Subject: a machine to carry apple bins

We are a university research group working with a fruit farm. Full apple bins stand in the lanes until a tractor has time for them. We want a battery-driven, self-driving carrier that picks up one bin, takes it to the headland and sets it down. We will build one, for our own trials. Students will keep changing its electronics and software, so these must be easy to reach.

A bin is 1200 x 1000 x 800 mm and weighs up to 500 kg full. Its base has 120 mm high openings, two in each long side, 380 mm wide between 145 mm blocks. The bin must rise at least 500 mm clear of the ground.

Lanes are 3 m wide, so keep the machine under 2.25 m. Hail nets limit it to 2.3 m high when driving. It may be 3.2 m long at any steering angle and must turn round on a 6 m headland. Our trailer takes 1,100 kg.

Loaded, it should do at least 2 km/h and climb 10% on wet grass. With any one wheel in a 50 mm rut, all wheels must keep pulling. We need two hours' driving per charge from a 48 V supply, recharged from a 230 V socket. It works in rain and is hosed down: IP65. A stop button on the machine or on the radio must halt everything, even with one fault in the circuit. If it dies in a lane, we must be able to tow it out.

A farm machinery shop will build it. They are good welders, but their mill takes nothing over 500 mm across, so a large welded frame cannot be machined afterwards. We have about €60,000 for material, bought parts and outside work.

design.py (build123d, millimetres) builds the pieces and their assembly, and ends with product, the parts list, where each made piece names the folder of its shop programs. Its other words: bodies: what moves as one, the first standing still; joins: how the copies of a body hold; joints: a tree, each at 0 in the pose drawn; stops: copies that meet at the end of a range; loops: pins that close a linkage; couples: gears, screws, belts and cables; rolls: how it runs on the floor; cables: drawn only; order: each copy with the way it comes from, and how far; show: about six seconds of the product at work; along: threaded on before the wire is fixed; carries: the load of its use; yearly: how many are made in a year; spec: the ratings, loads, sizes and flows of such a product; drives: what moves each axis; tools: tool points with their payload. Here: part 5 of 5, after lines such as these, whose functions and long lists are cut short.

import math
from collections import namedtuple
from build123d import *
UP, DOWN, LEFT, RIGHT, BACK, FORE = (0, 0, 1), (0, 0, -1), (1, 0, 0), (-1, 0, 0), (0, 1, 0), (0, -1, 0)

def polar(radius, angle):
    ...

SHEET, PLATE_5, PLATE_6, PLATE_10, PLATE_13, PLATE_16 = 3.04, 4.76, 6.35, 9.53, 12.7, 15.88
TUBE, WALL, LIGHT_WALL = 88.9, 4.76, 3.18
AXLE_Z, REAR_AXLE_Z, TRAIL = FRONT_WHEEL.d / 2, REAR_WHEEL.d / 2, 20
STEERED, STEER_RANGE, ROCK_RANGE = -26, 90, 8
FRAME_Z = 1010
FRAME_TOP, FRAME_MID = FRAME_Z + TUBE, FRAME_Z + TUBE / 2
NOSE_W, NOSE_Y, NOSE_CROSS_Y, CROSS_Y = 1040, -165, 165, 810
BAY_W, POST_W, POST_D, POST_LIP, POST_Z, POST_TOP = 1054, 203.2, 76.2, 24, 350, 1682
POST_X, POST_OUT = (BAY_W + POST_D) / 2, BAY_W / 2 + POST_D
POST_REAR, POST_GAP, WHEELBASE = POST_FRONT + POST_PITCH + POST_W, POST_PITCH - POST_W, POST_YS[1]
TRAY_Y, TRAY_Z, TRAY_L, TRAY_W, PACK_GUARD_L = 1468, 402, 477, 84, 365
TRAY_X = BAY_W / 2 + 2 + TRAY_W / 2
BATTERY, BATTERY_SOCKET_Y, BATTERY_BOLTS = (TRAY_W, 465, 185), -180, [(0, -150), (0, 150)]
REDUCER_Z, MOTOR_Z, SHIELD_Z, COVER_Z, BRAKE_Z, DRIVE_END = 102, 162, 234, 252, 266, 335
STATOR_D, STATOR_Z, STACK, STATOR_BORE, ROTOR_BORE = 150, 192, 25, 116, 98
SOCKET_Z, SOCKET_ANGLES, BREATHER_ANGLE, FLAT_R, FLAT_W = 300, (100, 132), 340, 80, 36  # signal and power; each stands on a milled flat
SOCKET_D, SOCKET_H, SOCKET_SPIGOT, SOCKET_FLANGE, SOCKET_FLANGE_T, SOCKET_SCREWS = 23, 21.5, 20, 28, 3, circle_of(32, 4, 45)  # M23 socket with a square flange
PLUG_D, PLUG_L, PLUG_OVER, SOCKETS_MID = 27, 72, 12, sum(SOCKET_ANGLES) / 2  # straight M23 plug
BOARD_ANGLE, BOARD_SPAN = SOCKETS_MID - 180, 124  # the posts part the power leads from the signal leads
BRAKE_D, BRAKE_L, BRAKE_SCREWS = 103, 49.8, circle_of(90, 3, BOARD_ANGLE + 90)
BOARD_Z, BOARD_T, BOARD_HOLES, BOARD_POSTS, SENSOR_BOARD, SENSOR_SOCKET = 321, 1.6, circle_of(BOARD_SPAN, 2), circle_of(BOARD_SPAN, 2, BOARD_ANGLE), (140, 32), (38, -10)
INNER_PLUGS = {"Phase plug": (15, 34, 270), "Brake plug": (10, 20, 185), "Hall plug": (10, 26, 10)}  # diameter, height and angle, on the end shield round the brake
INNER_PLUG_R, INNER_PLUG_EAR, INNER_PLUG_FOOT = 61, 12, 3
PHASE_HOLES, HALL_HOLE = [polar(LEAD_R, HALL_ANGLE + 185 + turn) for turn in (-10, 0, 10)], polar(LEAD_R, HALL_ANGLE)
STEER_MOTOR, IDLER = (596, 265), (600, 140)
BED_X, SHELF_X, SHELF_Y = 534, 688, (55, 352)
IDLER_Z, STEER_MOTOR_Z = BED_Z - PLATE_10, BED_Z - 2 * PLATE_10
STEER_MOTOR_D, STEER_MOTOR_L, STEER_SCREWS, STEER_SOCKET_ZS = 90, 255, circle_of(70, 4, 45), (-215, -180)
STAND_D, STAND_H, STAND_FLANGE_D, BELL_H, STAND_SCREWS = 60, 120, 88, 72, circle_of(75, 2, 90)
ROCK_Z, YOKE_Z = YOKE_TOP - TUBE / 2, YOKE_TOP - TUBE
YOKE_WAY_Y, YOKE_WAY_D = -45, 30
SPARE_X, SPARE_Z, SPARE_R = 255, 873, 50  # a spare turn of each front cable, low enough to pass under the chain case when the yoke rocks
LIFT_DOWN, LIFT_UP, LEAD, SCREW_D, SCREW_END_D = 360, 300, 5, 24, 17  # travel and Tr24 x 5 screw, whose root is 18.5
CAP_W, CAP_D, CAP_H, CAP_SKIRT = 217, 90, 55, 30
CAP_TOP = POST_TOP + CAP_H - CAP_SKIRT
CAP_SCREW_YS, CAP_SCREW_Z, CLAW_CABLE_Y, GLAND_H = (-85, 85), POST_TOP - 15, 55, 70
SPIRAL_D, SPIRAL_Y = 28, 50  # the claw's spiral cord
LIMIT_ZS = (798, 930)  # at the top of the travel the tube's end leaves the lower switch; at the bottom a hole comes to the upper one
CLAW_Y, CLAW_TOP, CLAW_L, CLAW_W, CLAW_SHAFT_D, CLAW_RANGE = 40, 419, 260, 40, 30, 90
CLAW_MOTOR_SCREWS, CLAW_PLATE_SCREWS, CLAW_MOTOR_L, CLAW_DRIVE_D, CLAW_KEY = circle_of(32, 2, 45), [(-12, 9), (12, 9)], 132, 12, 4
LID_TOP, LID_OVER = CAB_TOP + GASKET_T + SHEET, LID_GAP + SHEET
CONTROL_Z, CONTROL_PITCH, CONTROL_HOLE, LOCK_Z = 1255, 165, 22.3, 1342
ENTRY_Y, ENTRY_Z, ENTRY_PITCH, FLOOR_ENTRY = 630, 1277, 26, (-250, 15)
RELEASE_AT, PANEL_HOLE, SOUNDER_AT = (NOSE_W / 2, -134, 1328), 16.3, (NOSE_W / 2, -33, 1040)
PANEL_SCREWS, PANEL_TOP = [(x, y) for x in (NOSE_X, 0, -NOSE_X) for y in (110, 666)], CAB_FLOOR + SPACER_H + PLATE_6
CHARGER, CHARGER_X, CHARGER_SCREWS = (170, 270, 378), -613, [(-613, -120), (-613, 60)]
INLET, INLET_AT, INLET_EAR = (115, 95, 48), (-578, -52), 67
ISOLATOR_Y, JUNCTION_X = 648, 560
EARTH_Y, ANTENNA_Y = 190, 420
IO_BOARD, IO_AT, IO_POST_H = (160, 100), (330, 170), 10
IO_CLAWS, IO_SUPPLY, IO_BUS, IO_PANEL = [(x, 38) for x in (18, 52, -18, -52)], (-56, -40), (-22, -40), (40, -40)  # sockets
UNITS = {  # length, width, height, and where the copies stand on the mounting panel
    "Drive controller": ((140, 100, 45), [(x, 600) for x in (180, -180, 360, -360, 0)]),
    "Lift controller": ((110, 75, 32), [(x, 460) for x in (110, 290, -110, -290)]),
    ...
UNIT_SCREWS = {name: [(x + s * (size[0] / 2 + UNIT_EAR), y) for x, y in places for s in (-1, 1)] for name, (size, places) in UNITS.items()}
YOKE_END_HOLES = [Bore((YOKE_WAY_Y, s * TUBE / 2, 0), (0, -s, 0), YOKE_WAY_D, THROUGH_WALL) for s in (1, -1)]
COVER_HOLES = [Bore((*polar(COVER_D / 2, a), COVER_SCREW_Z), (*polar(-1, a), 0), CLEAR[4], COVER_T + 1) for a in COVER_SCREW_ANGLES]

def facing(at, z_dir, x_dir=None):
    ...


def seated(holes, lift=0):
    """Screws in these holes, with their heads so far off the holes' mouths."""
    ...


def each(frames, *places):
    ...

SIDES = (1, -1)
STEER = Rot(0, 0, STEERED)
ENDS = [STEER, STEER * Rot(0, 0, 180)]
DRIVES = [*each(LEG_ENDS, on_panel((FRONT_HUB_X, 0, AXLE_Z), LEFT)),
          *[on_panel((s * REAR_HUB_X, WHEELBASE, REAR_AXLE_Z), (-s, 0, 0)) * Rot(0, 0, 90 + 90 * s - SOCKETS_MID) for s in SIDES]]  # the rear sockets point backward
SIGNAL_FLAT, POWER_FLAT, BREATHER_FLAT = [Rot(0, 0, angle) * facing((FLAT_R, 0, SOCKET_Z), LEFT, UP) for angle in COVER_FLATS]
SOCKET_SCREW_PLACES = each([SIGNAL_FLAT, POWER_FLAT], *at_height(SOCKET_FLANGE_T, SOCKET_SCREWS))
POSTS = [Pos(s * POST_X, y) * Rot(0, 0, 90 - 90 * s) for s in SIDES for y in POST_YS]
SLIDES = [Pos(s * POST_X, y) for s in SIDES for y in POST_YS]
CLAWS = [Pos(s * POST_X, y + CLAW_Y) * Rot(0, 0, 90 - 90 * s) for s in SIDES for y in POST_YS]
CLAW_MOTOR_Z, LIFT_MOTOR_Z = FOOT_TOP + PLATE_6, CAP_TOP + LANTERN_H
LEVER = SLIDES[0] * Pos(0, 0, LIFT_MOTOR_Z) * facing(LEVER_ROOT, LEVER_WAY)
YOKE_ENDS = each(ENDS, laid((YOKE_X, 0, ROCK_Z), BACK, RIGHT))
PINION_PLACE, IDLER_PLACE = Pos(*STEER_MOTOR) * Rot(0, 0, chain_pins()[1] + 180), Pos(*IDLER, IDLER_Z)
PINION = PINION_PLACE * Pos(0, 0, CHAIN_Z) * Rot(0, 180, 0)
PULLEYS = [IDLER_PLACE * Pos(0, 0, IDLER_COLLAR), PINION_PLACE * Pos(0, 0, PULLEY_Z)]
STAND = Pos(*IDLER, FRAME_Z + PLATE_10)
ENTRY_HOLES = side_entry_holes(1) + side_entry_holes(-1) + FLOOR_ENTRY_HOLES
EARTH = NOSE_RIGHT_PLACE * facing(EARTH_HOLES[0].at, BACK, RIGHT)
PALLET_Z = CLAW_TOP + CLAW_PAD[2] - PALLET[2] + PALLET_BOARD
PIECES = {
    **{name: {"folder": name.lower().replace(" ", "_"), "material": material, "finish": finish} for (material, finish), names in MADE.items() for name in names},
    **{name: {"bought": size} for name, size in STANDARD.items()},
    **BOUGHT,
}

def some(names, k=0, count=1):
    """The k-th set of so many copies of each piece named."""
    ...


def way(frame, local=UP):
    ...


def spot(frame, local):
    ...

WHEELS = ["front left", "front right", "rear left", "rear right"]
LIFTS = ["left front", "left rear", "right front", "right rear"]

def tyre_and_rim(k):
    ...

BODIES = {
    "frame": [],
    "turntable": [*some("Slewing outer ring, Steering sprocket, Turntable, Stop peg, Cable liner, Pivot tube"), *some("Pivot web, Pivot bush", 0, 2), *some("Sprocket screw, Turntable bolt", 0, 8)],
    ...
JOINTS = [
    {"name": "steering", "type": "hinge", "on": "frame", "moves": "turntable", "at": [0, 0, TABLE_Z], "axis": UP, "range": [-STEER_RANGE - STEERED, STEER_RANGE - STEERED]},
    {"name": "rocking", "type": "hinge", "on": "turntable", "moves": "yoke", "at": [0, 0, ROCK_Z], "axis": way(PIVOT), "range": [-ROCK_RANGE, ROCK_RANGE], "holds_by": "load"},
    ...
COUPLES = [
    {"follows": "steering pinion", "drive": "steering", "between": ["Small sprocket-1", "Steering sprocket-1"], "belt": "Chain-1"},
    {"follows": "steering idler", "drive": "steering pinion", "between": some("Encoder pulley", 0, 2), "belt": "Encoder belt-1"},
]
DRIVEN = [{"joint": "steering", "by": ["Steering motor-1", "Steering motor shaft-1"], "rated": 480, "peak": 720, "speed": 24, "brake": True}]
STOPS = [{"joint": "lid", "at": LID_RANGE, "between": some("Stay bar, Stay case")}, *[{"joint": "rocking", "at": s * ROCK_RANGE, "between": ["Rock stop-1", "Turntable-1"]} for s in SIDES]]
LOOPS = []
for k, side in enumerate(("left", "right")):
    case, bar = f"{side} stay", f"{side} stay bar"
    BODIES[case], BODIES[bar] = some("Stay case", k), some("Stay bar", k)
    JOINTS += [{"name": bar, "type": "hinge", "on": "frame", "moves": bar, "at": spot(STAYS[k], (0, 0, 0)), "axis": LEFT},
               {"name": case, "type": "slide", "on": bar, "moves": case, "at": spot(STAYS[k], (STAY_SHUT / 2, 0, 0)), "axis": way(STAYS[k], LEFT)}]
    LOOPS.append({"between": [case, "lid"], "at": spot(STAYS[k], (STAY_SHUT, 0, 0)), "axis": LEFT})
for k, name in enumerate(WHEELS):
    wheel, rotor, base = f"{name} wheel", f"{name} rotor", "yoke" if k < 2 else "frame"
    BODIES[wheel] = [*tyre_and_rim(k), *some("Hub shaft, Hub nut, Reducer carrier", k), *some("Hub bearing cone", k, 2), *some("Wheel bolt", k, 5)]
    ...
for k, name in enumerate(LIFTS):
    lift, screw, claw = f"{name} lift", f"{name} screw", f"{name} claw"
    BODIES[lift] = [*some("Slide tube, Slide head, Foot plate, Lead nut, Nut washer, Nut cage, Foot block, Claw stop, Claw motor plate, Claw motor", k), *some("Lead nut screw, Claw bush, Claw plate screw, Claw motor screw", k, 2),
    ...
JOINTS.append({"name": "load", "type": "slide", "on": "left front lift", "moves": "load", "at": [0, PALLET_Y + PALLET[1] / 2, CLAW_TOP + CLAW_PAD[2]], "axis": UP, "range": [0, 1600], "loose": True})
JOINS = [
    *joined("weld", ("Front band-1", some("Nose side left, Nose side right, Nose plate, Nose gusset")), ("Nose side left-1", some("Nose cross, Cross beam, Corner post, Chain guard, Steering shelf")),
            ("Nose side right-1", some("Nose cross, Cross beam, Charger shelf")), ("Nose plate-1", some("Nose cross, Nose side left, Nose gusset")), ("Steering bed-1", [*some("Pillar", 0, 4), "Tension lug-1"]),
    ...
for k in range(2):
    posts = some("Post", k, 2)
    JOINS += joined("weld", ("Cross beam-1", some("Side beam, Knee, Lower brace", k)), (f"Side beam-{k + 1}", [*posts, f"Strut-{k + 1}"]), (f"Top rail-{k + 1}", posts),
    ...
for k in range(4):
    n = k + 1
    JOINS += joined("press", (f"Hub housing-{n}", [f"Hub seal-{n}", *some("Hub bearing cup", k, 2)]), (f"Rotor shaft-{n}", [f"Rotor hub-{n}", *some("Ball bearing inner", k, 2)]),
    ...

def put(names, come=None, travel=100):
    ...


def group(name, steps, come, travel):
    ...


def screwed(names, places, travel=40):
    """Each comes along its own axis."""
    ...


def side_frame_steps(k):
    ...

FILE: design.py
def drive_steps(k):
    """Builds a wheel drive, screws it into its drum, plugs it in and mounts the wheel. The inner plugs are mated through the open cover, before its lid goes on."""
    frame, name = DRIVES[k], WHEELS[k]
    cover, wheel, top, flats = way(frame), way(frame, DOWN), way(frame, BACK), each([frame], SIGNAL_FLAT, POWER_FLAT, BREATHER_FLAT)
    cups, cones, inner, outer, rings = [some(piece, k, 2) for piece in ("Hub bearing cup", "Hub bearing cone", "Ball bearing inner", "Ball bearing outer", "Case O-ring")]
    reducer = [put(some("Reducer ring, Reducer carrier, Reducer sun", k)), put(some("Reducer seal", k), cover, 20), put(rings[0], wheel, 20), put(rings[1], cover, 20)]
    rotor = [put(some("Rotor shaft", k)), put(some("Rotor hub key", k), top, 20), put(some("Rotor hub", k), wheel), put(some("Rotor", k), cover, 140), put([inner[0], outer[0]], wheel), put([inner[1], outer[1]], cover), put(some("Rotor key", k, 2), top, 20)]
    motor = [put(some("Motor housing", k)), put(some("Stator, Windings, Motor leads", k), cover), *group(f"{name} rotor set", rotor, cover, 130), put(some("Wave washer", k), cover),
             *group(f"{name} shield", [put(some("End shield", k)), put(some("Shield O-ring", k), wheel, 20)], cover, 100)]
    steps = [put(some("Hub housing", k)), put(cups[0], wheel, 50), put(cups[1], cover, 50), put(cones[0], wheel, 50), put(some("Hub seal", k), wheel, 30), put(some("Hub shaft", k), wheel, 120),
             put(cones[1], cover, 70), put(some("Hub nut", k), cover, 50), *group(f"{name} reducer", reducer, cover, 40), *group(f"{name} motor", motor, cover, 50),
             put(some("Tie screw", k, 6), cover, 240), put(some("Brake, Brake disc", k), cover, 70), put(some("Brake screw", k, 3), cover, 70), put(some("Encoder magnet", k), cover, 10),
             put(some("Board post", k, 2), cover, 70), put(some(", ".join(INNER_PLUGS), k), cover, 60), put(some("Plug screw", k, 3), cover, 60), put(some("Cover O-ring", k), cover, 80),
             put(some("Brake cover", k), cover, 90), *screwed(some("Cover screw", k, 3), each([frame], *seated(COVER_HOLES))), *screwed(some("Signal socket, Power socket, Breather", k), flats),
             *screwed(some("Socket screw", k, 8), each([frame], *SOCKET_SCREW_PLACES)), put(some("Encoder board", k), cover, 20), put(some("Board screw", k, 2), cover, 20),
             *group(f"{name} cover lid", [put(some("Cover lid", k)), put(some("Lid O-ring", k), wheel, 20)], cover, 20), put(some("Cover lid screw", k, 6), cover, 20)]
    return [*group(f"{name} drive", steps, wheel, 340), put(some("Drive screw", k, 8), wheel, 80), *screwed(some("Signal plug, Power plug", k), flats, 100),
            put(tyre_and_rim(k), wheel, 340), put(some("Wheel bolt", k, 5), wheel, 240)]


def leg_steps(k):
    steps = [put(some("Front drum", k)), put(some("Drive ring", k), way(DRIVES[k], DOWN)), put(some("Leg", k, 2), UP), put(some("Leg plate", k), UP), *drive_steps(k)]
    bolts = some("Leg bolt", k, 4)
    return [*group(f"{WHEELS[k]} leg", steps, way(DRIVES[k]), 500), put(bolts[:2], UP, 200), put(bolts[2:], DOWN, 40)]


def lift_steps(k):
    name, out = LIFTS[k], way(POSTS[k], LEFT)
    bushes, cap_screws, fittings = some("Claw bush", k, 2), some("Cap screw", k, 4), [some(piece, k, 4) for piece in ("Pad shim", "Guide pad", "Pad sleeve", "Pad washer", "Pad screw")]
    claw = [put(some("Claw spindle", k)), put(some("Claw", k), DOWN, 30), put(some("Claw pad", k), UP, 20)]
    claw_motor = [put(some("Claw motor plate", k)), put(some("Claw motor, Claw motor shaft", k), UP, 40), put(some("Claw motor screw", k, 2), DOWN, 40)]
    foot = [put(some("Foot block", k)), put(bushes[0], DOWN, 40), put(bushes[1], UP, 60), put(some("Claw stop", k), DOWN, 40), *group(f"{name} claw set", claw, DOWN, 100),
            put(some("Claw circlip", k), UP, 40), *group(f"{name} claw drive", claw_motor, UP, 40), put(some("Claw plate screw", k, 2), UP, 30)]
    screw = [put(some("Lead screw, Lead nut", k)), put(some("Nut washer", k), UP, 400), put(some("Nut cage", k), DOWN, 420), put(some("Stop washer", k), DOWN, 20), put(some("Stop bolt", k), DOWN, 30)]
    slide = [put(some("Slide tube", k)), put(some("Slide head", k), UP, 30), put(some("Foot plate", k), DOWN, 30),
             {"group": f"{name} screw set", "steps": screw}, {"put": [f"@{name} screw set"], "path": [[0, 0, -390], [0, 32, 0], [0, 0, -900]]}, put(some("Lead nut screw", k, 2), UP, 40),
             *group(f"{name} foot", foot, DOWN, 250), put(some("Foot screw", k, 4), DOWN, 120), *[put(names[j::2], come, 40) for names in fittings for j, come in enumerate((BACK, FORE))]]
    head = [put(some("Lantern", k)), put(some("Lift motor, Lift motor shaft", k), UP, 40), put(some("Lift motor screw", k, 4), DOWN, 70)]
    return [*group(f"{name} slide", slide, UP, 1300), put(some("Support ring", k), UP, 60), put(some("Post cap", k), UP), put(cap_screws[:2], LEFT, 30), put(cap_screws[2:], RIGHT, 30), put(some("Gland", k), UP, 20),
            put(some("Screw bearing inner, Screw bearing outer", k), UP, 60), put(some("Screw nut", k), UP, 40), put(some("Bearing retainer, Lantern O-ring", k), UP, 40), put(some("Coupling", k), UP, 30),
            *group(f"{name} head", head, UP, 90), put(some("Lantern screw", k, 4), UP, 280), put(some("Limit switch", k, 2), out, 20)]


YOKE_FORE, YOKE_BACK = way(STEER, FORE), way(STEER, BACK)
SLEWING_STEPS = [put(some("Slewing inner ring, Slewing outer ring")), put("Steering sprocket-1", UP, 30), put(some("Sprocket screw", 0, 8), UP, 30), put("Ring boss-1", UP, 30)]
TURNTABLE_STEPS = [put("Turntable-1"), put("Stop peg-1", UP), put(some("Pivot web", 0, 2), DOWN), put("Pivot tube-1", YOKE_BACK, 200), put("Pivot bush-1", YOKE_BACK), put("Pivot bush-2", YOKE_FORE),
                   put("Cable liner-1", UP)]
YOKE_STEPS = [*group("front beam", [put("Yoke front beam-1"), put("Front sleeve-1", YOKE_BACK)], None, 0), put("Yoke end-1", way(STEER, LEFT)), put("Yoke end-2", way(STEER, RIGHT)),
              *group("rear beam", [put("Yoke rear beam-1"), put("Rear sleeve-1", YOKE_FORE)], YOKE_BACK, 100), put(some("Yoke pad", 0, 2), DOWN), put(some("Rock stop", 0, 2), UP, 30),
              *screwed(some("Yoke grommet", 0, 4), each(YOKE_ENDS, *seated(YOKE_END_HOLES)), 20), *leg_steps(0), *leg_steps(1)]
IDLER_STEPS = [put("Idler housing-1"), put(["Ball bearing inner-9", "Ball bearing outer-9"], UP, 30), put("Idler shaft-1", UP, 120), put(["Ball bearing inner-10", "Ball bearing outer-10"], DOWN, 40),
               put("Idler circlip-1", DOWN, 30), put("Idler key-1", way(IDLER_PLACE, BACK), 20)]
MOTOR_STEPS = [put("Steering motor plate-1"), put(some("Steering motor, Steering motor shaft"), DOWN), put(some("Steering motor screw", 0, 4), UP, 80),
               put("Small sprocket-1", UP), put("Sprocket set screw-1", way(PINION, LEFT), 30)]
BED_STEPS = [put("Steering bed-1"), put(some("Pillar", 0, 4), UP), put("Tension lug-1", DOWN), *group("steering motor set", MOTOR_STEPS, DOWN, 100),
             put(some("Clamp washer", 0, 4), DOWN, 270), put(some("Clamp bolt", 0, 4), DOWN, 270), put("Tension nut-1", RIGHT, 20), put("Tension bolt-1", RIGHT, 50),
             *group("idler", IDLER_STEPS, DOWN, 100), put(some("Idler screw", 0, 3), UP, 100), put(some("Encoder pulley", 0, 2), UP), {"put": ["Encoder belt-1"], "in_place": "wound"},
             *screwed(some("Pulley set screw", 0, 2), each(PULLEYS, facing((0, 0, 0), LEFT)), 14)]
CABINET_STEPS = [put("Cabinet body-1"), put("Cabinet side left-1", LEFT), put("Cabinet side right-1", RIGHT),
                 put("Stay boss-1", RIGHT), put("Stay boss-2", LEFT), put(some("Panel boss", 0, 6), UP, 30), put(some("Hinge pad", 0, 2), BACK),
                 put([*some("Selector, Button", 0, 2), *some("Stop barrel, Stop head, Stop collar, Lock body, Lock plug")], FORE, 40),
                 put([*some("Selector contacts, Button contacts", 0, 2), *some("Stop contacts, Lock nut")], BACK, 40), put("Lock cam-1", BACK, 20),
                 put("Release socket-1", LEFT, 20), put("Release nut-1", RIGHT, 20), put("Cabinet vent-1", DOWN, 20), put("Vent nut-1", UP, 20),
                 put("Side entry-1", LEFT), put("Side entry-2", RIGHT), put("Floor entry-1", UP), *screwed(some("Entry screw", 0, 6), seated(ENTRY_HOLES)),
                 *[{"put": some("Entry nut", k, 2), "path": [[-60 * s, 0, 0], [-60 * s, -60, 150]]} for k, s in enumerate(SIDES)], put(some("Entry nut", 2, 2), DOWN, 30)]
PANEL_STEPS = [put("Mounting panel-1"), put([copy for name, (_, places) in UNITS.items() for copy in some(name, 0, len(places))], UP, 130),
               put(some("Unit screw", 0, sum(map(len, UNIT_SCREWS.values()))), UP, 130), put(some("IO post", 0, 6), UP, 30), put("IO board-1", UP, 30), put(some("IO screw", 0, 6), UP, 30)]
LID_STEPS = [put("Lid-1"), put("Lid grip-1", FORE), put(some("Lid hook, Lid front rib"), DOWN), put(some("Lid side rib", 0, 2), DOWN), put(some("Hinge pad", 1, 2), BACK), put("Lid gasket-1", DOWN),
             put("Antenna-1", UP, 20), put("Antenna nut-1", DOWN, 20), put(some("Stay spacer", 1, 2), DOWN), put(some("Stay case, Stay bar"), DOWN), put(some("Stay case, Stay bar", 1), DOWN),
             put("Stay screw-3", LEFT, 28), put("Stay screw-4", RIGHT, 28)]
ORDER = [
    put("Cross beam-1"), put(some("Nose side left, Nose side right"), FORE), put("Nose cross-1", UP), put("Front band-1", FORE),
    put("Nose plate-1", DOWN), put("Nose gusset-1", FORE), put(some("Corner post, Steering shelf"), LEFT), put(some("Chain guard, Charger shelf"), DOWN),
    *side_frame_steps(0), *side_frame_steps(1),
    put(["Beam plug-1", "Beam plug-3"], FORE, 30), put(["Beam plug-2", "Beam plug-4"], BACK, 30), put(some("Strut plug", 0, 2), UP, 30),
    put([*some("Junction box", 0, 2), "Camera-1"], FORE), put("Camera-2", BACK), put(some("Bracket screw", 0, 6), FORE, 120), put(some("Bracket screw", 3, 2), BACK, 60),
    put("Mains inlet-1", DOWN), put(some("Bracket screw", 4, 2), DOWN, 60), put(some("Bin buffer", 0, 4), BACK, 30), put("Sounder-1", LEFT, 40),
    *drive_steps(2), *drive_steps(3),
    *group("slewing ring", SLEWING_STEPS, DOWN, 100), put(some("Slewing screw", 0, 8), DOWN, 60), *group("turntable set", TURNTABLE_STEPS, DOWN, 100), put(some("Turntable bolt", 0, 8), DOWN, 50),
    *group("steering drive", BED_STEPS, DOWN, 100), put(some("Pillar bolt", 0, 4), UP, 40),
    {"put": ["Chain-1"], "in_place": "wound"},  # it is closed by its connecting link, and tensioned with the clamp bolts eased
    put("Sprocket guard-1", LEFT, 180), put(some("Guard screw", 0, 2), LEFT, 20),
    put(some("Case post", 0, 6), DOWN, 60), put("Chain case front-1", DOWN, 250), {"put": ["Chain case rear-1"], "path": [[0, 0, -4], [-180, 460, 0]]}, put(some("Case screw", 0, 6), DOWN, 40),
    put("Encoder coupling-1", UP, 40), put("Encoder stand-1", UP, 220), put(some("Stand screw", 0, 2), UP, 30), put(some("Encoder bell, Steering encoder, Steering encoder shaft"), UP, 100), put("Encoder set screw-1", LEFT, 20),
    *group("yoke frame", YOKE_STEPS, DOWN, 150), put("Rock pin-1", YOKE_BACK, 300), put("Keeper plate-1", YOKE_BACK, 30), put(some("Keeper bolt", 0, 2), YOKE_BACK, 30),
    *[step for k in range(4) for step in lift_steps(k)], put("Brake lever-1", way(LEVER), 20),
    *group("cabinet", CABINET_STEPS, UP, 400), put(some("Sealing washer", 0, 6), UP, 30), put(some("Cabinet screw", 0, 6), UP, 30), *group("panel", PANEL_STEPS, UP, 300), put(some("Panel screw", 0, 6), UP, 50),
    put("Stay spacer-1", RIGHT, 20), put("Stay spacer-2", LEFT, 20),
    {"group": "lid set", "steps": LID_STEPS}, {**put("@lid set", UP), "aside": {"Lock cam-1": [0, 20, 0]}},
    put(some("Hinge box leaf, Hinge lid leaf", 0, 2), BACK, 40), put(some("Hinge screw", 0, 8), BACK, 20),
    put("Stay screw-1", RIGHT, 30), put("Stay screw-2", LEFT, 30),
    put("Isolator-1", LEFT), put(some("Isolator screw", 0, 2), LEFT, 20), put("Charger-1", RIGHT, 200), put(some("Charger bolt", 0, 2), DOWN, 30), put("Earth lug-1", RIGHT, 20), put("Earth screw-1", RIGHT, 20),
    put("Battery-1", RIGHT, 150), put("Battery-2", LEFT, 150), put(some("Battery bolt", 0, 4), DOWN, 30),
    put("Pallet-1", UP, 1500), put("Short pallet-1", UP, 1500),
]


# Cables; outside they are tied to the frame every 200 mm, and the ties and the smaller plugs are left out
BLACK, RED, GREY, ORANGE, YELLOW, BLUE, VIOLET = "black rubber", "red rubber", "#b4b5b1 plastic", "orange plastic", "yellow plastic", "blue plastic", "violet plastic"


def cable(d, finish, *runs, bend=0):
    """A run is a body's name and the corners that the cable takes on it; they are rounded to the bend radius, or to four diameters."""
    stops = [(run[0], Vector(point)) for run in runs for point in run[1:]]
    legs = [b - a for (_, a), (_, b) in zip(stops, stops[1:])]
    room = [leg.length / (1 if k in (0, len(legs) - 1) else 2) for k, leg in enumerate(legs)]
    through = [(*stops[0], legs[0])]
    for k, (body, point) in enumerate(stops[1:-1]):
        cut = min(max(d, (bend or 4 * d) * math.tan(math.radians(legs[k].get_angle(legs[k + 1]) / 2))), room[k], room[k + 1])
        through += [(body, point - legs[k].normalized() * cut, legs[k]), (body, point + legs[k + 1].normalized() * cut, legs[k + 1])]
    through.append((*stops[-1], legs[-1]))
    kept = [p for p, after in zip(through, through[1:]) if (p[1] - after[1]).length > d / 2] + through[-1:]
    return {"d": d, "finish": finish, "through": [[body, [round(v, 1) for v in point], [round(v, 3) for v in leg.normalized()]] for body, point, leg in kept]}


def coil(centre, across, up, radii, advance, start, turns):
    """Corners round loops of these radii, first to last, that advance along their axis."""
    count = round(8 * turns)
    plane = Plane(centre, x_dir=across, z_dir=Vector(across).cross(Vector(up)))
    return [plane.from_local_coords((*polar((radii[0] + (radii[1] - radii[0]) * k / count) / math.cos(math.pi / 8), start + 45 * k), advance * k / count)) for k in range(count + 1)]


def terminal(name, k=0, shift=0):
    (_, width, height), places = UNITS[name]
    return Vector(places[k][0] + shift, places[k][1] - width / 2 + 12, PANEL_TOP + height + 10)


def io_socket(place):
    return Vector(IO_AT[0] + place[0], IO_AT[1] + place[1], PANEL_TOP + IO_POST_H + BOARD_T)


def link(d, finish, a, b, z):
    """From one terminal in the cabinet to another, at this height."""
    return cable(d, finish, ["frame", a, (a.X, a.Y, z), (b.X, b.Y, z), b])


def to_control(k, end, z):
    x = (k - 2) * CONTROL_PITCH
    return cable(5, GREY, ["frame", (x, NOSE_Y + 50, CONTROL_Z), (x, NOSE_Y + 110, CONTROL_Z), (x, 30, z), (end.X, end.Y, z), end])


def leaving(start, side, column, row, out=45):
    """From a terminal through a way of a side entry."""
    y, z = ENTRY_Y + (column - 1.5) * ENTRY_PITCH, ENTRY_Z + (row - 1.5) * ENTRY_PITCH
    return [start, (start.X, start.Y, z), (side * (NOSE_W / 2 - 60), y, z), (side * (NOSE_W / 2 + 12 + out), y, z)]


def at_socket(frame, angle, radius):
    return spot(frame, (*polar(radius, angle), SOCKET_Z))


def round_brake(start, end, z):
    """Corners along the gap between brake and cover, from one angle to another."""
    count = max(1, int(abs(end - start) / 25))
    return [(*polar(INNER_PLUG_R, start + (end - start) * k / count), z) for k in range(count + 1)]


def drive_leads():
    """Diameter, colour and corners of each lead in a drive. Motor and brake are wired to the lower halves of the inner plugs, and the sockets come wired
    to the upper halves and to the board's plug, with length enough to lift these out of the open cover."""
    (signal, power), (phase, brake, hall), back = SOCKET_ANGLES, INNER_PLUGS.values(), FLAT_R - 8

    def beside(plug, side, z):
        return tuple(Vector(INNER_PLUG_R, side * plug[0] / 2, z).rotate(Axis.Z, plug[2]))

    def pigtail(angle, low, high, plug, aside=0):
        first, *rest = round_brake(angle, plug[2] + aside, high)
        return [(*polar(back, angle), low), (*first[:2], low), *rest, (*rest[-1][:2], BRAKE_Z + plug[1])]

    board = [tuple(Vector(SENSOR_SOCKET[0], y, BOARD_Z - 2).rotate(Axis.Z, BOARD_ANGLE)) for y in (50, 3 - SENSOR_SOCKET[1])]
    return [*[(3, ORANGE, pigtail(power, SOCKET_Z + 3.5 * j - 1, SOCKET_Z + 3.5 * j + 10, phase, 3.5 * (j - 1))) for j in range(3)],
            *[(3, ORANGE, [(*hole, STATOR_Z + STACK + 22.5), (*hole, BRAKE_Z + 17 - 3.5 * j), beside(phase, -1, BRAKE_Z + 17 - 3.5 * j)]) for j, hole in enumerate(PHASE_HOLES)],
            (2.5, BLACK, pigtail(power, SOCKET_Z - 5, SOCKET_Z - 4, brake)),
            (2.5, BLACK, [(*polar(BRAKE_D / 2, brake[2] - 30), BRAKE_Z + 24), (*polar(INNER_PLUG_R + 3, brake[2] - 30), BRAKE_Z + 20), beside(brake, -1, BRAKE_Z + 8)]),
            (3, GREY, pigtail(signal, SOCKET_Z - 2, SOCKET_Z + 3, hall)),
            (3, GREY, [(*HALL_HOLE, STATOR_Z + STACK + 10), (*HALL_HOLE, BRAKE_Z + 12), beside(hall, 1, BRAKE_Z + 12)]),
            (3, GREY, [(*polar(back, signal), SOCKET_Z + 2), (*polar(INNER_PLUG_R, signal), SOCKET_Z + 2), *round_brake(signal - 25, 20, BOARD_Z - 9), *board])]


def wheel_cables(k):
    """Phases and brake have one socket, Hall sensors and encoder the other; they are plugged in once the drive is in its drum.
    The front cables lie in a loose loop inside the nose, so that 1.2 m of each takes the twist of the steering; the rear ones rise between wheel and bay guide."""
    frame, body, s = DRIVES[k], "yoke" if k < 2 else "frame", SIDES[k % 2]
    (signal, power), gland = SOCKET_ANGLES, FLAT_R + SOCKET_H - PLUG_OVER + PLUG_L
    cables = [cable(d, finish, [body, *[spot(frame, p) for p in points]], bend=3.3 * d) for d, finish, points in drive_leads()]
    for j, (d, angle) in enumerate(((10, power), (8, signal))):
        lower = k > 1 and (j + k) % 2 == 0
        start, end = terminal("Drive controller", k, 40 * s * (1 - 2 * j)), [at_socket(frame, angle, gland + (52 if lower or k < 2 else 30)), at_socket(frame, angle, gland)]
        if k < 2:
            x, y, high, way_y = FLOOR_ENTRY[0] + s * ENTRY_PITCH / 2, FLOOR_ENTRY[1] + s * (2 * j - 1) * ENTRY_PITCH / 2, 1335 + 14 * j, YOKE_WAY_Y + 10 * j - 4.5
            level, lane = FRAME_Z + 28 + 11 * (2 * j + k), 22 * j - 11
            middle = spot(ENDS[k], (11, lane, level))
            loop = [(x, y, 1135), (x, y, level), (-130, -55, level), (230, -55, level), (230, 95, level), (middle[0], 95, level), middle]
            spare = coil((SPARE_X, 50 * j - 14, SPARE_Z), LEFT, UP, (SPARE_R, SPARE_R), 14, 247.5, 1)
            down = [(11, lane, 975), (11, lane, 905), (120, lane, 905), (170, 50 * j - 14, SPARE_Z - SPARE_R), *spare[1:], (280, 30 * j - 35, SPARE_Z - SPARE_R), (370, way_y, ROCK_Z), (514, way_y, ROCK_Z), (514, way_y - 8, 790)]
            hanging = [(500, -120, 720), (520, -160, 620)] if j == 0 else [(505, -58, 740), (525, -70, 655)]
            cables.append(cable(d, GREY, ["frame", start, (start.X, start.Y, high), (x, y, high), *loop], ["yoke", *[spot(ENDS[k], tuple(p)) for p in down + hanging], *end], bend=150))
        else:
            lane, z, x = s * (POST_OUT + 25 + 13 * lower), FRAME_TOP + 6, s * (POST_OUT - 26 + 13 * lower)
            cables.append(cable(d, BLACK, ["frame", *leaving(start, s, 2 + j, 1, 70 - 15 * j), (lane, 760 + 20 * j, z + 70), (lane, 860, z), (lane, POST_REAR + 50, z), (x, POST_REAR + 8, 930),
                                           (x, POST_REAR + 8, 850), (s * (POST_OUT + 20), POST_REAR + 16 + 16 * lower, 720), (s * (POST_OUT + 24), end[0][1], 560), *end], bend=3.8 * d))
    return cables


def post_cables(k):
    """Lift motor, claw motor and the two limit switches."""
    s, rear, post, lift = SIDES[k // 2], k % 2, SLIDES[k].position, f"{LIFTS[k]} lift"
    skin, way_in = s * (POST_OUT + 5), post.Y + CLAW_CABLE_Y

    def approach(start, column, row, j):
        lane, z = s * (POST_OUT + 8 + 11 * j + 22 * (1 - rear)), FRAME_TOP + 6 + 11 * (1 - rear)
        return [*leaving(start, s, column, row, 40 + 12 * j), (s * 598, 750, 1203 + ENTRY_PITCH * row), (lane, 850, z + 22), (lane, 930, z), (lane, post.Y - 50, z), (skin, post.Y + 30 + 12 * j, 1330),
                (skin, post.Y + 80 + 12 * j, 1590), (s * (POST_OUT + 20), post.Y + 85 + 12 * j, CAP_TOP - CAP_H), (s * (POST_OUT + 20), post.Y + 85 + 12 * j, CAP_TOP + 10)]

    plug = post + Vector(30, 44, LIFT_MOTOR_Z + 193)
    motor = approach(terminal("Lift controller", k, 25 * s), 2 + rear, 3, 0)
    if k == 0:  # the spare length hangs on the knee
        motor[4:9] = [(600, 720, 1345), *coil((712, 900, 1195), (0.6, 0.8, 0), (-0.26, 0.05, 0.96), (128, 168), 42, 135, 3.75), (640, 1010, 1345), (skin, post.Y + 20, 1400)]
    top = [(post.X + 45, post.Y + 165, 1830), plug + Vector(30, 95, 20), plug + Vector(20, 25, 32), plug]
    claw = [*approach(io_socket(IO_CLAWS[k]), 2 + rear, 2, 1), (s * (POST_OUT + 14), way_in + 10, CAP_TOP + 110), (post.X, way_in, CAP_TOP + 110), (post.X, way_in, POST_TOP - 12),
            (post.X, post.Y + SPIRAL_Y, POST_TOP - 45)]
    if k == 0:  # a second, smaller coil hangs against the post
        claw[7:9] = [*coil((660, 1110, 1175), BACK, UP, (105, 120), 16, 225, 2.375), (630, post.Y + 70, 1330), (skin, post.Y + 70, 1440)]
    tail = [(post.X, post.Y + SPIRAL_Y, 730), (post.X, post.Y + SPIRAL_Y, 705), (post.X, post.Y + CLAW_Y, 675), (post.X, post.Y + CLAW_Y, CLAW_MOTOR_Z + CLAW_MOTOR_L)]
    spiral = cable(SPIRAL_D, BLACK, ["frame", claw[-1]], [lift, tail[0]])  # a spiral cord, 450 long at rest and 610 to 1270 in use; only its envelope is drawn
    cables = [cable(8, BLACK if k else GREY, ["frame", *motor, *top], bend=60 if k else 200), cable(7, BLACK if k else GREY, ["frame", *claw], bend=0 if k else 110), spiral, cable(7, BLACK, [lift, *tail])]
    for j, z in enumerate(LIMIT_ZS):
        tip, box = (s * (POST_OUT + 42), post.Y, z), (s * (JUNCTION_X - 24 + 16 * (2 * rear + j)), CROSS_Y - 30, FRAME_MID - 120)
        lane = s * (POST_OUT + 8 + 6 * (2 * rear + j))
        slack = [(s * (POST_OUT + 55), post.Y - 40, z + 25)]
        if k == 0:  # the spare length hangs in a bight on the post
            slack = [(POST_OUT + 50, post.Y - 20, z - 60), (lane, post.Y - 35, 590 + 130 * j), (lane, post.Y - 85 + 10 * j, 590 + 130 * j), (lane, post.Y - 45 + 20 * j, 900)]
        cables.append(cable(4, BLACK, ["frame", tip, (s * (POST_OUT + 66), post.Y, z), *slack, (lane, post.Y - 90 + 20 * j, FRAME_Z - 5), (lane, 900, FRAME_Z - 5),
                                       (lane, box[1] + 25, box[2] - 40), (box[0], box[1], box[2] - 40), box], bend=0 if k else 30))
    return cables


def supply_cables():
    """Plus and minus run side by side from each pack to the isolator (25 mm2) and on to the fuse block (35 mm2); the charger's case is bonded to the frame."""
    cables = []
    for j, finish in enumerate((RED, BLACK)):
        step = 12 * j - 6
        z, under, low = TRAY_Z + SHEET + BATTERY[2] / 2 + step, FRAME_Z - 36 - step, FRAME_MID - 30
        left, right = [[(s * (TRAY_X + TRAY_W / 2 + 18), TRAY_Y + BATTERY_SOCKET_Y, z), (s * (675 - step), TRAY_Y + BATTERY_SOCKET_Y, z), (s * 655, 1270 + step, z + 130), (s * 625, 1260 + step, 780),
                        (s * (690 + step), 1240 + step, under)] for s in SIDES]
        x, y = NOSE_W / 2 + 35 + step, ISOLATOR_Y + step
        cables += [cable(11, finish, ["frame", *left, (665 + step, 740, under - 10), (x, y + 20, under - 10), (x, y + 20, low)]),
                   cable(11, finish, ["frame", *right, (-665 - step, y - 20, under), (x, y - 20, under), (x, y - 20, low)]),
                   cable(12, finish, ["frame", *leaving(terminal("Fuse block", 0, 75 - 13 * j), 1, 1, 1 + j, 38 + 14 * j), (NOSE_W / 2 + 50 + 14 * j, ENTRY_Y - ENTRY_PITCH / 2, FRAME_MID + 90)], bend=43)]
    rear, inlet = NOSE_Y + CHARGER[1], (INLET_AT[0], INLET_AT[1] + INLET[1] / 2, FRAME_Z - 30)
    return [*cables, cable(10, BLACK, ["frame", *leaving(terminal("Fuse block", 0, -75), -1, 0, 1, 60), (CHARGER_X, 420, 1180), (CHARGER_X, 250, 1120), (CHARGER_X, rear, 1120)], bend=60),
            cable(5, GREY, ["frame", *leaving(terminal("Safety relay", 0, -12), -1, 0, 2, 70), (CHARGER_X - 15, 420, 1200), (CHARGER_X - 15, 250, 1140), (CHARGER_X - 15, rear, 1140)], bend=60),
            cable(9, BLACK, ["frame", inlet, (inlet[0], rear + 70, inlet[2]), (CHARGER_X, rear + 70, FRAME_Z + 60), (CHARGER_X, rear + 25, FRAME_Z + 60)]),
            cable(4, "#9ab82a plastic", ["frame", spot(EARTH, (18, 0, 2.8)), spot(EARTH, (35, 0, 2.8)), spot(EARTH, (60, 0, 40)), spot(EARTH, (EARTH_Y - NOSE_Y - CHARGER[1], 0, 40))])]


def nose_cables():
    """Steering motor with its feedback, steering encoder, both cameras, the sounder, and a trunk from each junction box to each lift controller of its side."""
    (power, feedback), encoder = [(STEER_MOTOR[0] + 62, STEER_MOTOR[1], STEER_MOTOR_Z + z) for z in STEER_SOCKET_ZS], STAND.position + Vector(*polar(50, 45), STAND_H + BELL_H + 44)
    cables = [cable(10, BLACK, ["frame", *leaving(terminal("Drive controller", 4, 40), 1, 0, 3, 60), (610, 420, 1275), (650, 270, 1190), (SHELF_X + 10, 210, 1090), (SHELF_X + 10, 210, 880), (735, 250, 830),
                                (735, *power[1:]), power], bend=150),
              cable(6, BLACK, ["frame", *leaving(terminal("Drive controller", 4, -40), 1, 0, 0, 50), (612, 420, 1215), (652, 280, 1160), (SHELF_X + 10, 222, 1080), (SHELF_X + 10, 222, 890), (720, 255, 840),
                               (720, *feedback[1:]), feedback], bend=120),
              cable(6, BLACK, ["frame", *leaving(terminal("Terminal block", 0, 24), 1, 0, 2, 45), (600, 430, 1235), (650, 280, 1130), (700, 230, 1180), encoder + Vector(45, 45, 0), encoder], bend=120),
              cable(6, BLACK, ["frame", *leaving(terminal("Computer", 0, 70), 1, 0, 1, 25), (560, 450, 1215), (530, 300, FRAME_TOP + 8), (530, -40, FRAME_TOP + 8), (539, -80, 1165), (539, NOSE_Y + 46, 1165)], bend=40),
              cable(4, BLACK, ["frame", *leaving(terminal("Computer", 0, 55), 1, 1, 0, 18), (548, 540, 1200), (537, 300, FRAME_TOP + 2), (537, SOUNDER_AT[1], FRAME_TOP + 2), (537, SOUNDER_AT[1], SOUNDER_AT[2] + 25)]),
              cable(6, BLACK, ["frame", *leaving(terminal("Computer", 0, -70), -1, 1, 1, 25), (-557, 690, 1190), (-490, 770, FRAME_TOP + 20), (0, 770, FRAME_TOP + 20), (0, CROSS_Y + TUBE - 40, FRAME_TOP + 20)])]
    for k in range(4):
        s, rear = SIDES[k // 2], k % 2
        box = (s * (JUNCTION_X + 36), CROSS_Y - 30, FRAME_MID - 25 - 15 * rear)
        cables.append(cable(7, BLACK, ["frame", *leaving(terminal("Lift controller", k, -25 * s), s, 3 - 2 * rear, 3 * rear, 88 + 12 * rear), (s * (653 + 12 * rear), 700, 1150), (s * (653 + 12 * rear), *box[1:]), box], bend=50))
    return cables


def antenna_cables():
    """They hang in a bight under the hinge, which opens out with the lid."""
    cables = []
    for x, name in ((-3, "Radio unit"), (3, "Satellite receiver")):
        start, under = terminal(name, 0, -20), LID_TOP - 40
        cables.append(cable(5, BLACK, ["frame", start, (start.X, start.Y, 1225), (x - 60, 480, 1225), (x - 60, 690, 1225), (x - 60, 690, 1300), (x - 60, 520, 1300)],
                            ["lid", (x, 520, under - 10), (x, 660, under - 10), (x + 45, 660, under + 20), (x + 45, 500, under + 20), (x, 470, under), (x, ANTENNA_Y, under), (x, ANTENNA_Y, LID_TOP - 12)]))
    return cables


def cabinet_cables():
    fuses, contactors = [terminal("Fuse block", 0, x) for x in range(-60, 61, 12)], [terminal("Contactor", k) for k in range(2)]
    drives, lifts = [terminal("Drive controller", k) for k in range(5)], [terminal("Lift controller", k) for k in range(4)]
    converter, block_24, relay, brakes, precharge = [terminal(name) for name in ("Converter", "Terminal block", "Safety relay", "Brake relay", "Precharge relay")]
    computer, radio, receiver = [terminal(name) for name in ("Computer", "Radio unit", "Satellite receiver")]
    aside, controllers = Vector(15, 0, 0), [lifts[3], drives[3], drives[1], lifts[2], drives[4], lifts[0], drives[0], drives[2], lifts[1]]

    def looped(finish, z, *ends):
        return [link(5, finish, a, b, z) for a, b in zip(ends, ends[1:])]

    power = [link(11, ORANGE, terminal("Fuse block", 0, 88), contactors[0] - aside, 1250), link(11, ORANGE, contactors[0] + aside, contactors[1] - aside, 1250),
             link(11, ORANGE, contactors[1] + aside, terminal("Fuse block", 0, -88), 1335), link(5, ORANGE, fuses[10], precharge - aside, 1290), link(5, ORANGE, precharge + aside, contactors[1] + aside * 1.5, 1230),
             *[link(8, ORANGE, fuse, unit, 1235) for fuse, unit in zip(fuses[1:], sorted(drives + lifts, key=lambda p: p.X))], link(7, ORANGE, fuses[0], converter + 3 * aside, 1275)]
    supply_24 = [link(7, RED, converter, block_24 - aside * 1.6, 1315), *[link(5, BLACK, block_24 + aside * (k - 2) / 2, unit, 1255 + 6 * k) for k, unit in enumerate((relay - aside, computer, radio, receiver))],
                 *looped(RED, 1204, block_24 + aside, *[unit - aside for unit in reversed(controllers)])]
    stop = [link(6, BLACK, relay - aside / 3, io_socket(IO_SUPPLY), 1285), *[link(5, GREY, relay + Vector(5 * k, 0, 0), unit, 1300 + 6 * k) for k, unit in enumerate((*contactors, precharge))],
            link(5, GREY, relay + aside, radio + aside, 1280), to_control(2, relay - aside / 2, 1290), to_control(1, relay + aside * 0.7, 1300),
            link(5, YELLOW, relay + aside / 2, controllers[0] - aside / 2, 1270), *looped(YELLOW, 1220, *[unit - aside / 2 for unit in controllers])]
    release = Vector(RELEASE_AT) - (12, 0, 0)
    braking = [link(6, BLACK, relay - aside * 0.7, brakes + aside, 1265), *looped(BLUE, 1227, brakes, *[unit + aside / 2 for unit in controllers]),
               cable(6, BLUE, ["frame", release, release - (50, 0, 0), (400, 50, release.Z), (brakes.X - 15, brakes.Y, release.Z), brakes - aside])]
    data = [*looped(VIOLET, 1212, computer + aside, *[unit + aside for unit in controllers], io_socket(IO_BUS)), link(5, VIOLET, computer - aside, block_24 + aside * 1.3, 1245),
            link(5, GREY, receiver + aside, computer + 2 * aside, 1225), link(5, GREY, radio + 2 * aside, computer + 3 * aside, 1218),
            *[to_control(k, io_socket(IO_PANEL) + aside * (k - 3) / 4, 1240 + 6 * k) for k in (0, 3, 4)]]
    return power + supply_24 + stop + braking + data


# Supply rails and what hangs on them
#   48 V, 150 A: two 40 Ah packs -> isolator -> main fuse -> two contactors in series -> nine fused ways, one for each controller
#   48 V, ahead of the contactors, each with its own fuse: converter (15 A), charger (40 A, 6 mm2), precharge relay (10 A)
#   24 V, 20 A: converter -> terminal block -> safety relay, computer (with cameras and sounder), radio, satellite receiver, steering encoder,
#     and the logic of all nine controllers, which so keep their positions through a stop
#   24 V, 8 A each, through contacts of the safety relay: IO board; brake relay
#   wheel motors (4) and steering motor: drive controllers, 25 A, peak 60 A, by 10 mm hybrid cables of 4 mm2; their Hall sensors and
#     encoders (5 V): the same controllers' feedback inputs, by 8 and 6 mm screened cables
#   lift motors with encoders (4): lift controllers, 8 A, peak 20 A, by 8 mm hybrid cables; limit switches (8, 24 V): junction boxes, then
#     one trunk to the sensor supply and limit inputs of each lift's own controller
#   brakes (9, 24 V, 6 A in all): brake relay, where each controller's signal switches one output -> blue loom -> two cores of each motor cable;
#     24 V from outside at the release socket opens those of wheels and steering alone, so that a dead machine can be towed
#   claw motors (4): bridges on the IO board, 1.9 A each, by 7 mm hybrid cables that end in a spiral, with one screen round the motor pair and one round
#     the encoder's twisted pairs; the absolute encoders have a 5 V regulator of their own, and take clock and give data as RS-422, through a clamped and
#     terminated transceiver each; no lift rises past the post's mouth, or under a bin, unless all four read home
#   selectors and start button: inputs of the IO board
#   stop button (2 NC), radio stop and the charger's interlock: in series in both channels of the safety relay. It opens both contactors and
#     the precharge relay, both safe-torque-off channels of all controllers (yellow loom), and the supplies of brakes and IO board: the brakes
#     close by their springs even while the wheels feed the bus. The green button at its right-hand side resets it
#   CAN: steering encoder -> terminal block -> computer -> nine controllers -> IO board; Ethernet: radio, satellite receiver and cameras -> computer
CABLES = [*supply_cables(), *nose_cables(), *antenna_cables(), *cabinet_cables(), *[c for k in range(4) for c in wheel_cables(k) + post_cables(k)]]


def lifts_to(height, **others):
    return {**{f"{name} lift": height for name in LIFTS}, **others}


def claws_to(angle):
    return {f"{name} claw": angle for name in LIFTS}


def driven(distance):
    return {"roll": distance, **{f"{name} wheel": math.degrees(distance / AXLE_Z) for name in WHEELS[:2]}}

SHOW = [
    {"move": lifts_to(-PALLET_Z, steering=-STEERED), "seconds": 1.2},
    {"move": lifts_to(-LIFT_DOWN, load=LIFT_DOWN - PALLET_Z), "seconds": 0.3},
    {"move": claws_to(CLAW_RANGE), "seconds": 0.6},
    {"move": claws_to(0), "seconds": 0.6},
    {"move": lifts_to(-PALLET_Z, load=0), "seconds": 0.3},
    {"move": lifts_to(150), "seconds": 1.2},
    {"move": driven(900), "seconds": 1.6},
    {"move": {"steering": 50 - STEERED}, "seconds": 1},
]

product = {
    "name": "Orchard bin carrier",
    "yearly": 1,  # a research prototype
    "pieces": PIECES,
    "bodies": BODIES,
    "joins": JOINS,
    "joints": JOINTS,
    "stops": STOPS,
    "loops": LOOPS,
    "couples": COUPLES,
    "drives": DRIVEN,
    "tools": [{"on": f"Claw-{k + 1}", "at": spot(CLAWS[k], (30 - CLAW_L, 0, CLAW_TOP)), "payload_kg": 125} for k in range(4)],
    "rolls": {"along": FORE, "wheels": [["rear left wheel", "Rear tyre-1"], ["rear right wheel", "Rear tyre-2"]]},
    "carries": [{"on": some("Claw", 0, 4), "newtons": 4900}],
    "cables": CABLES,
    "order": ORDER,
    "show": SHOW,
    "spec": {"grams": 850000, "volts": 48, "ip": 65},
}
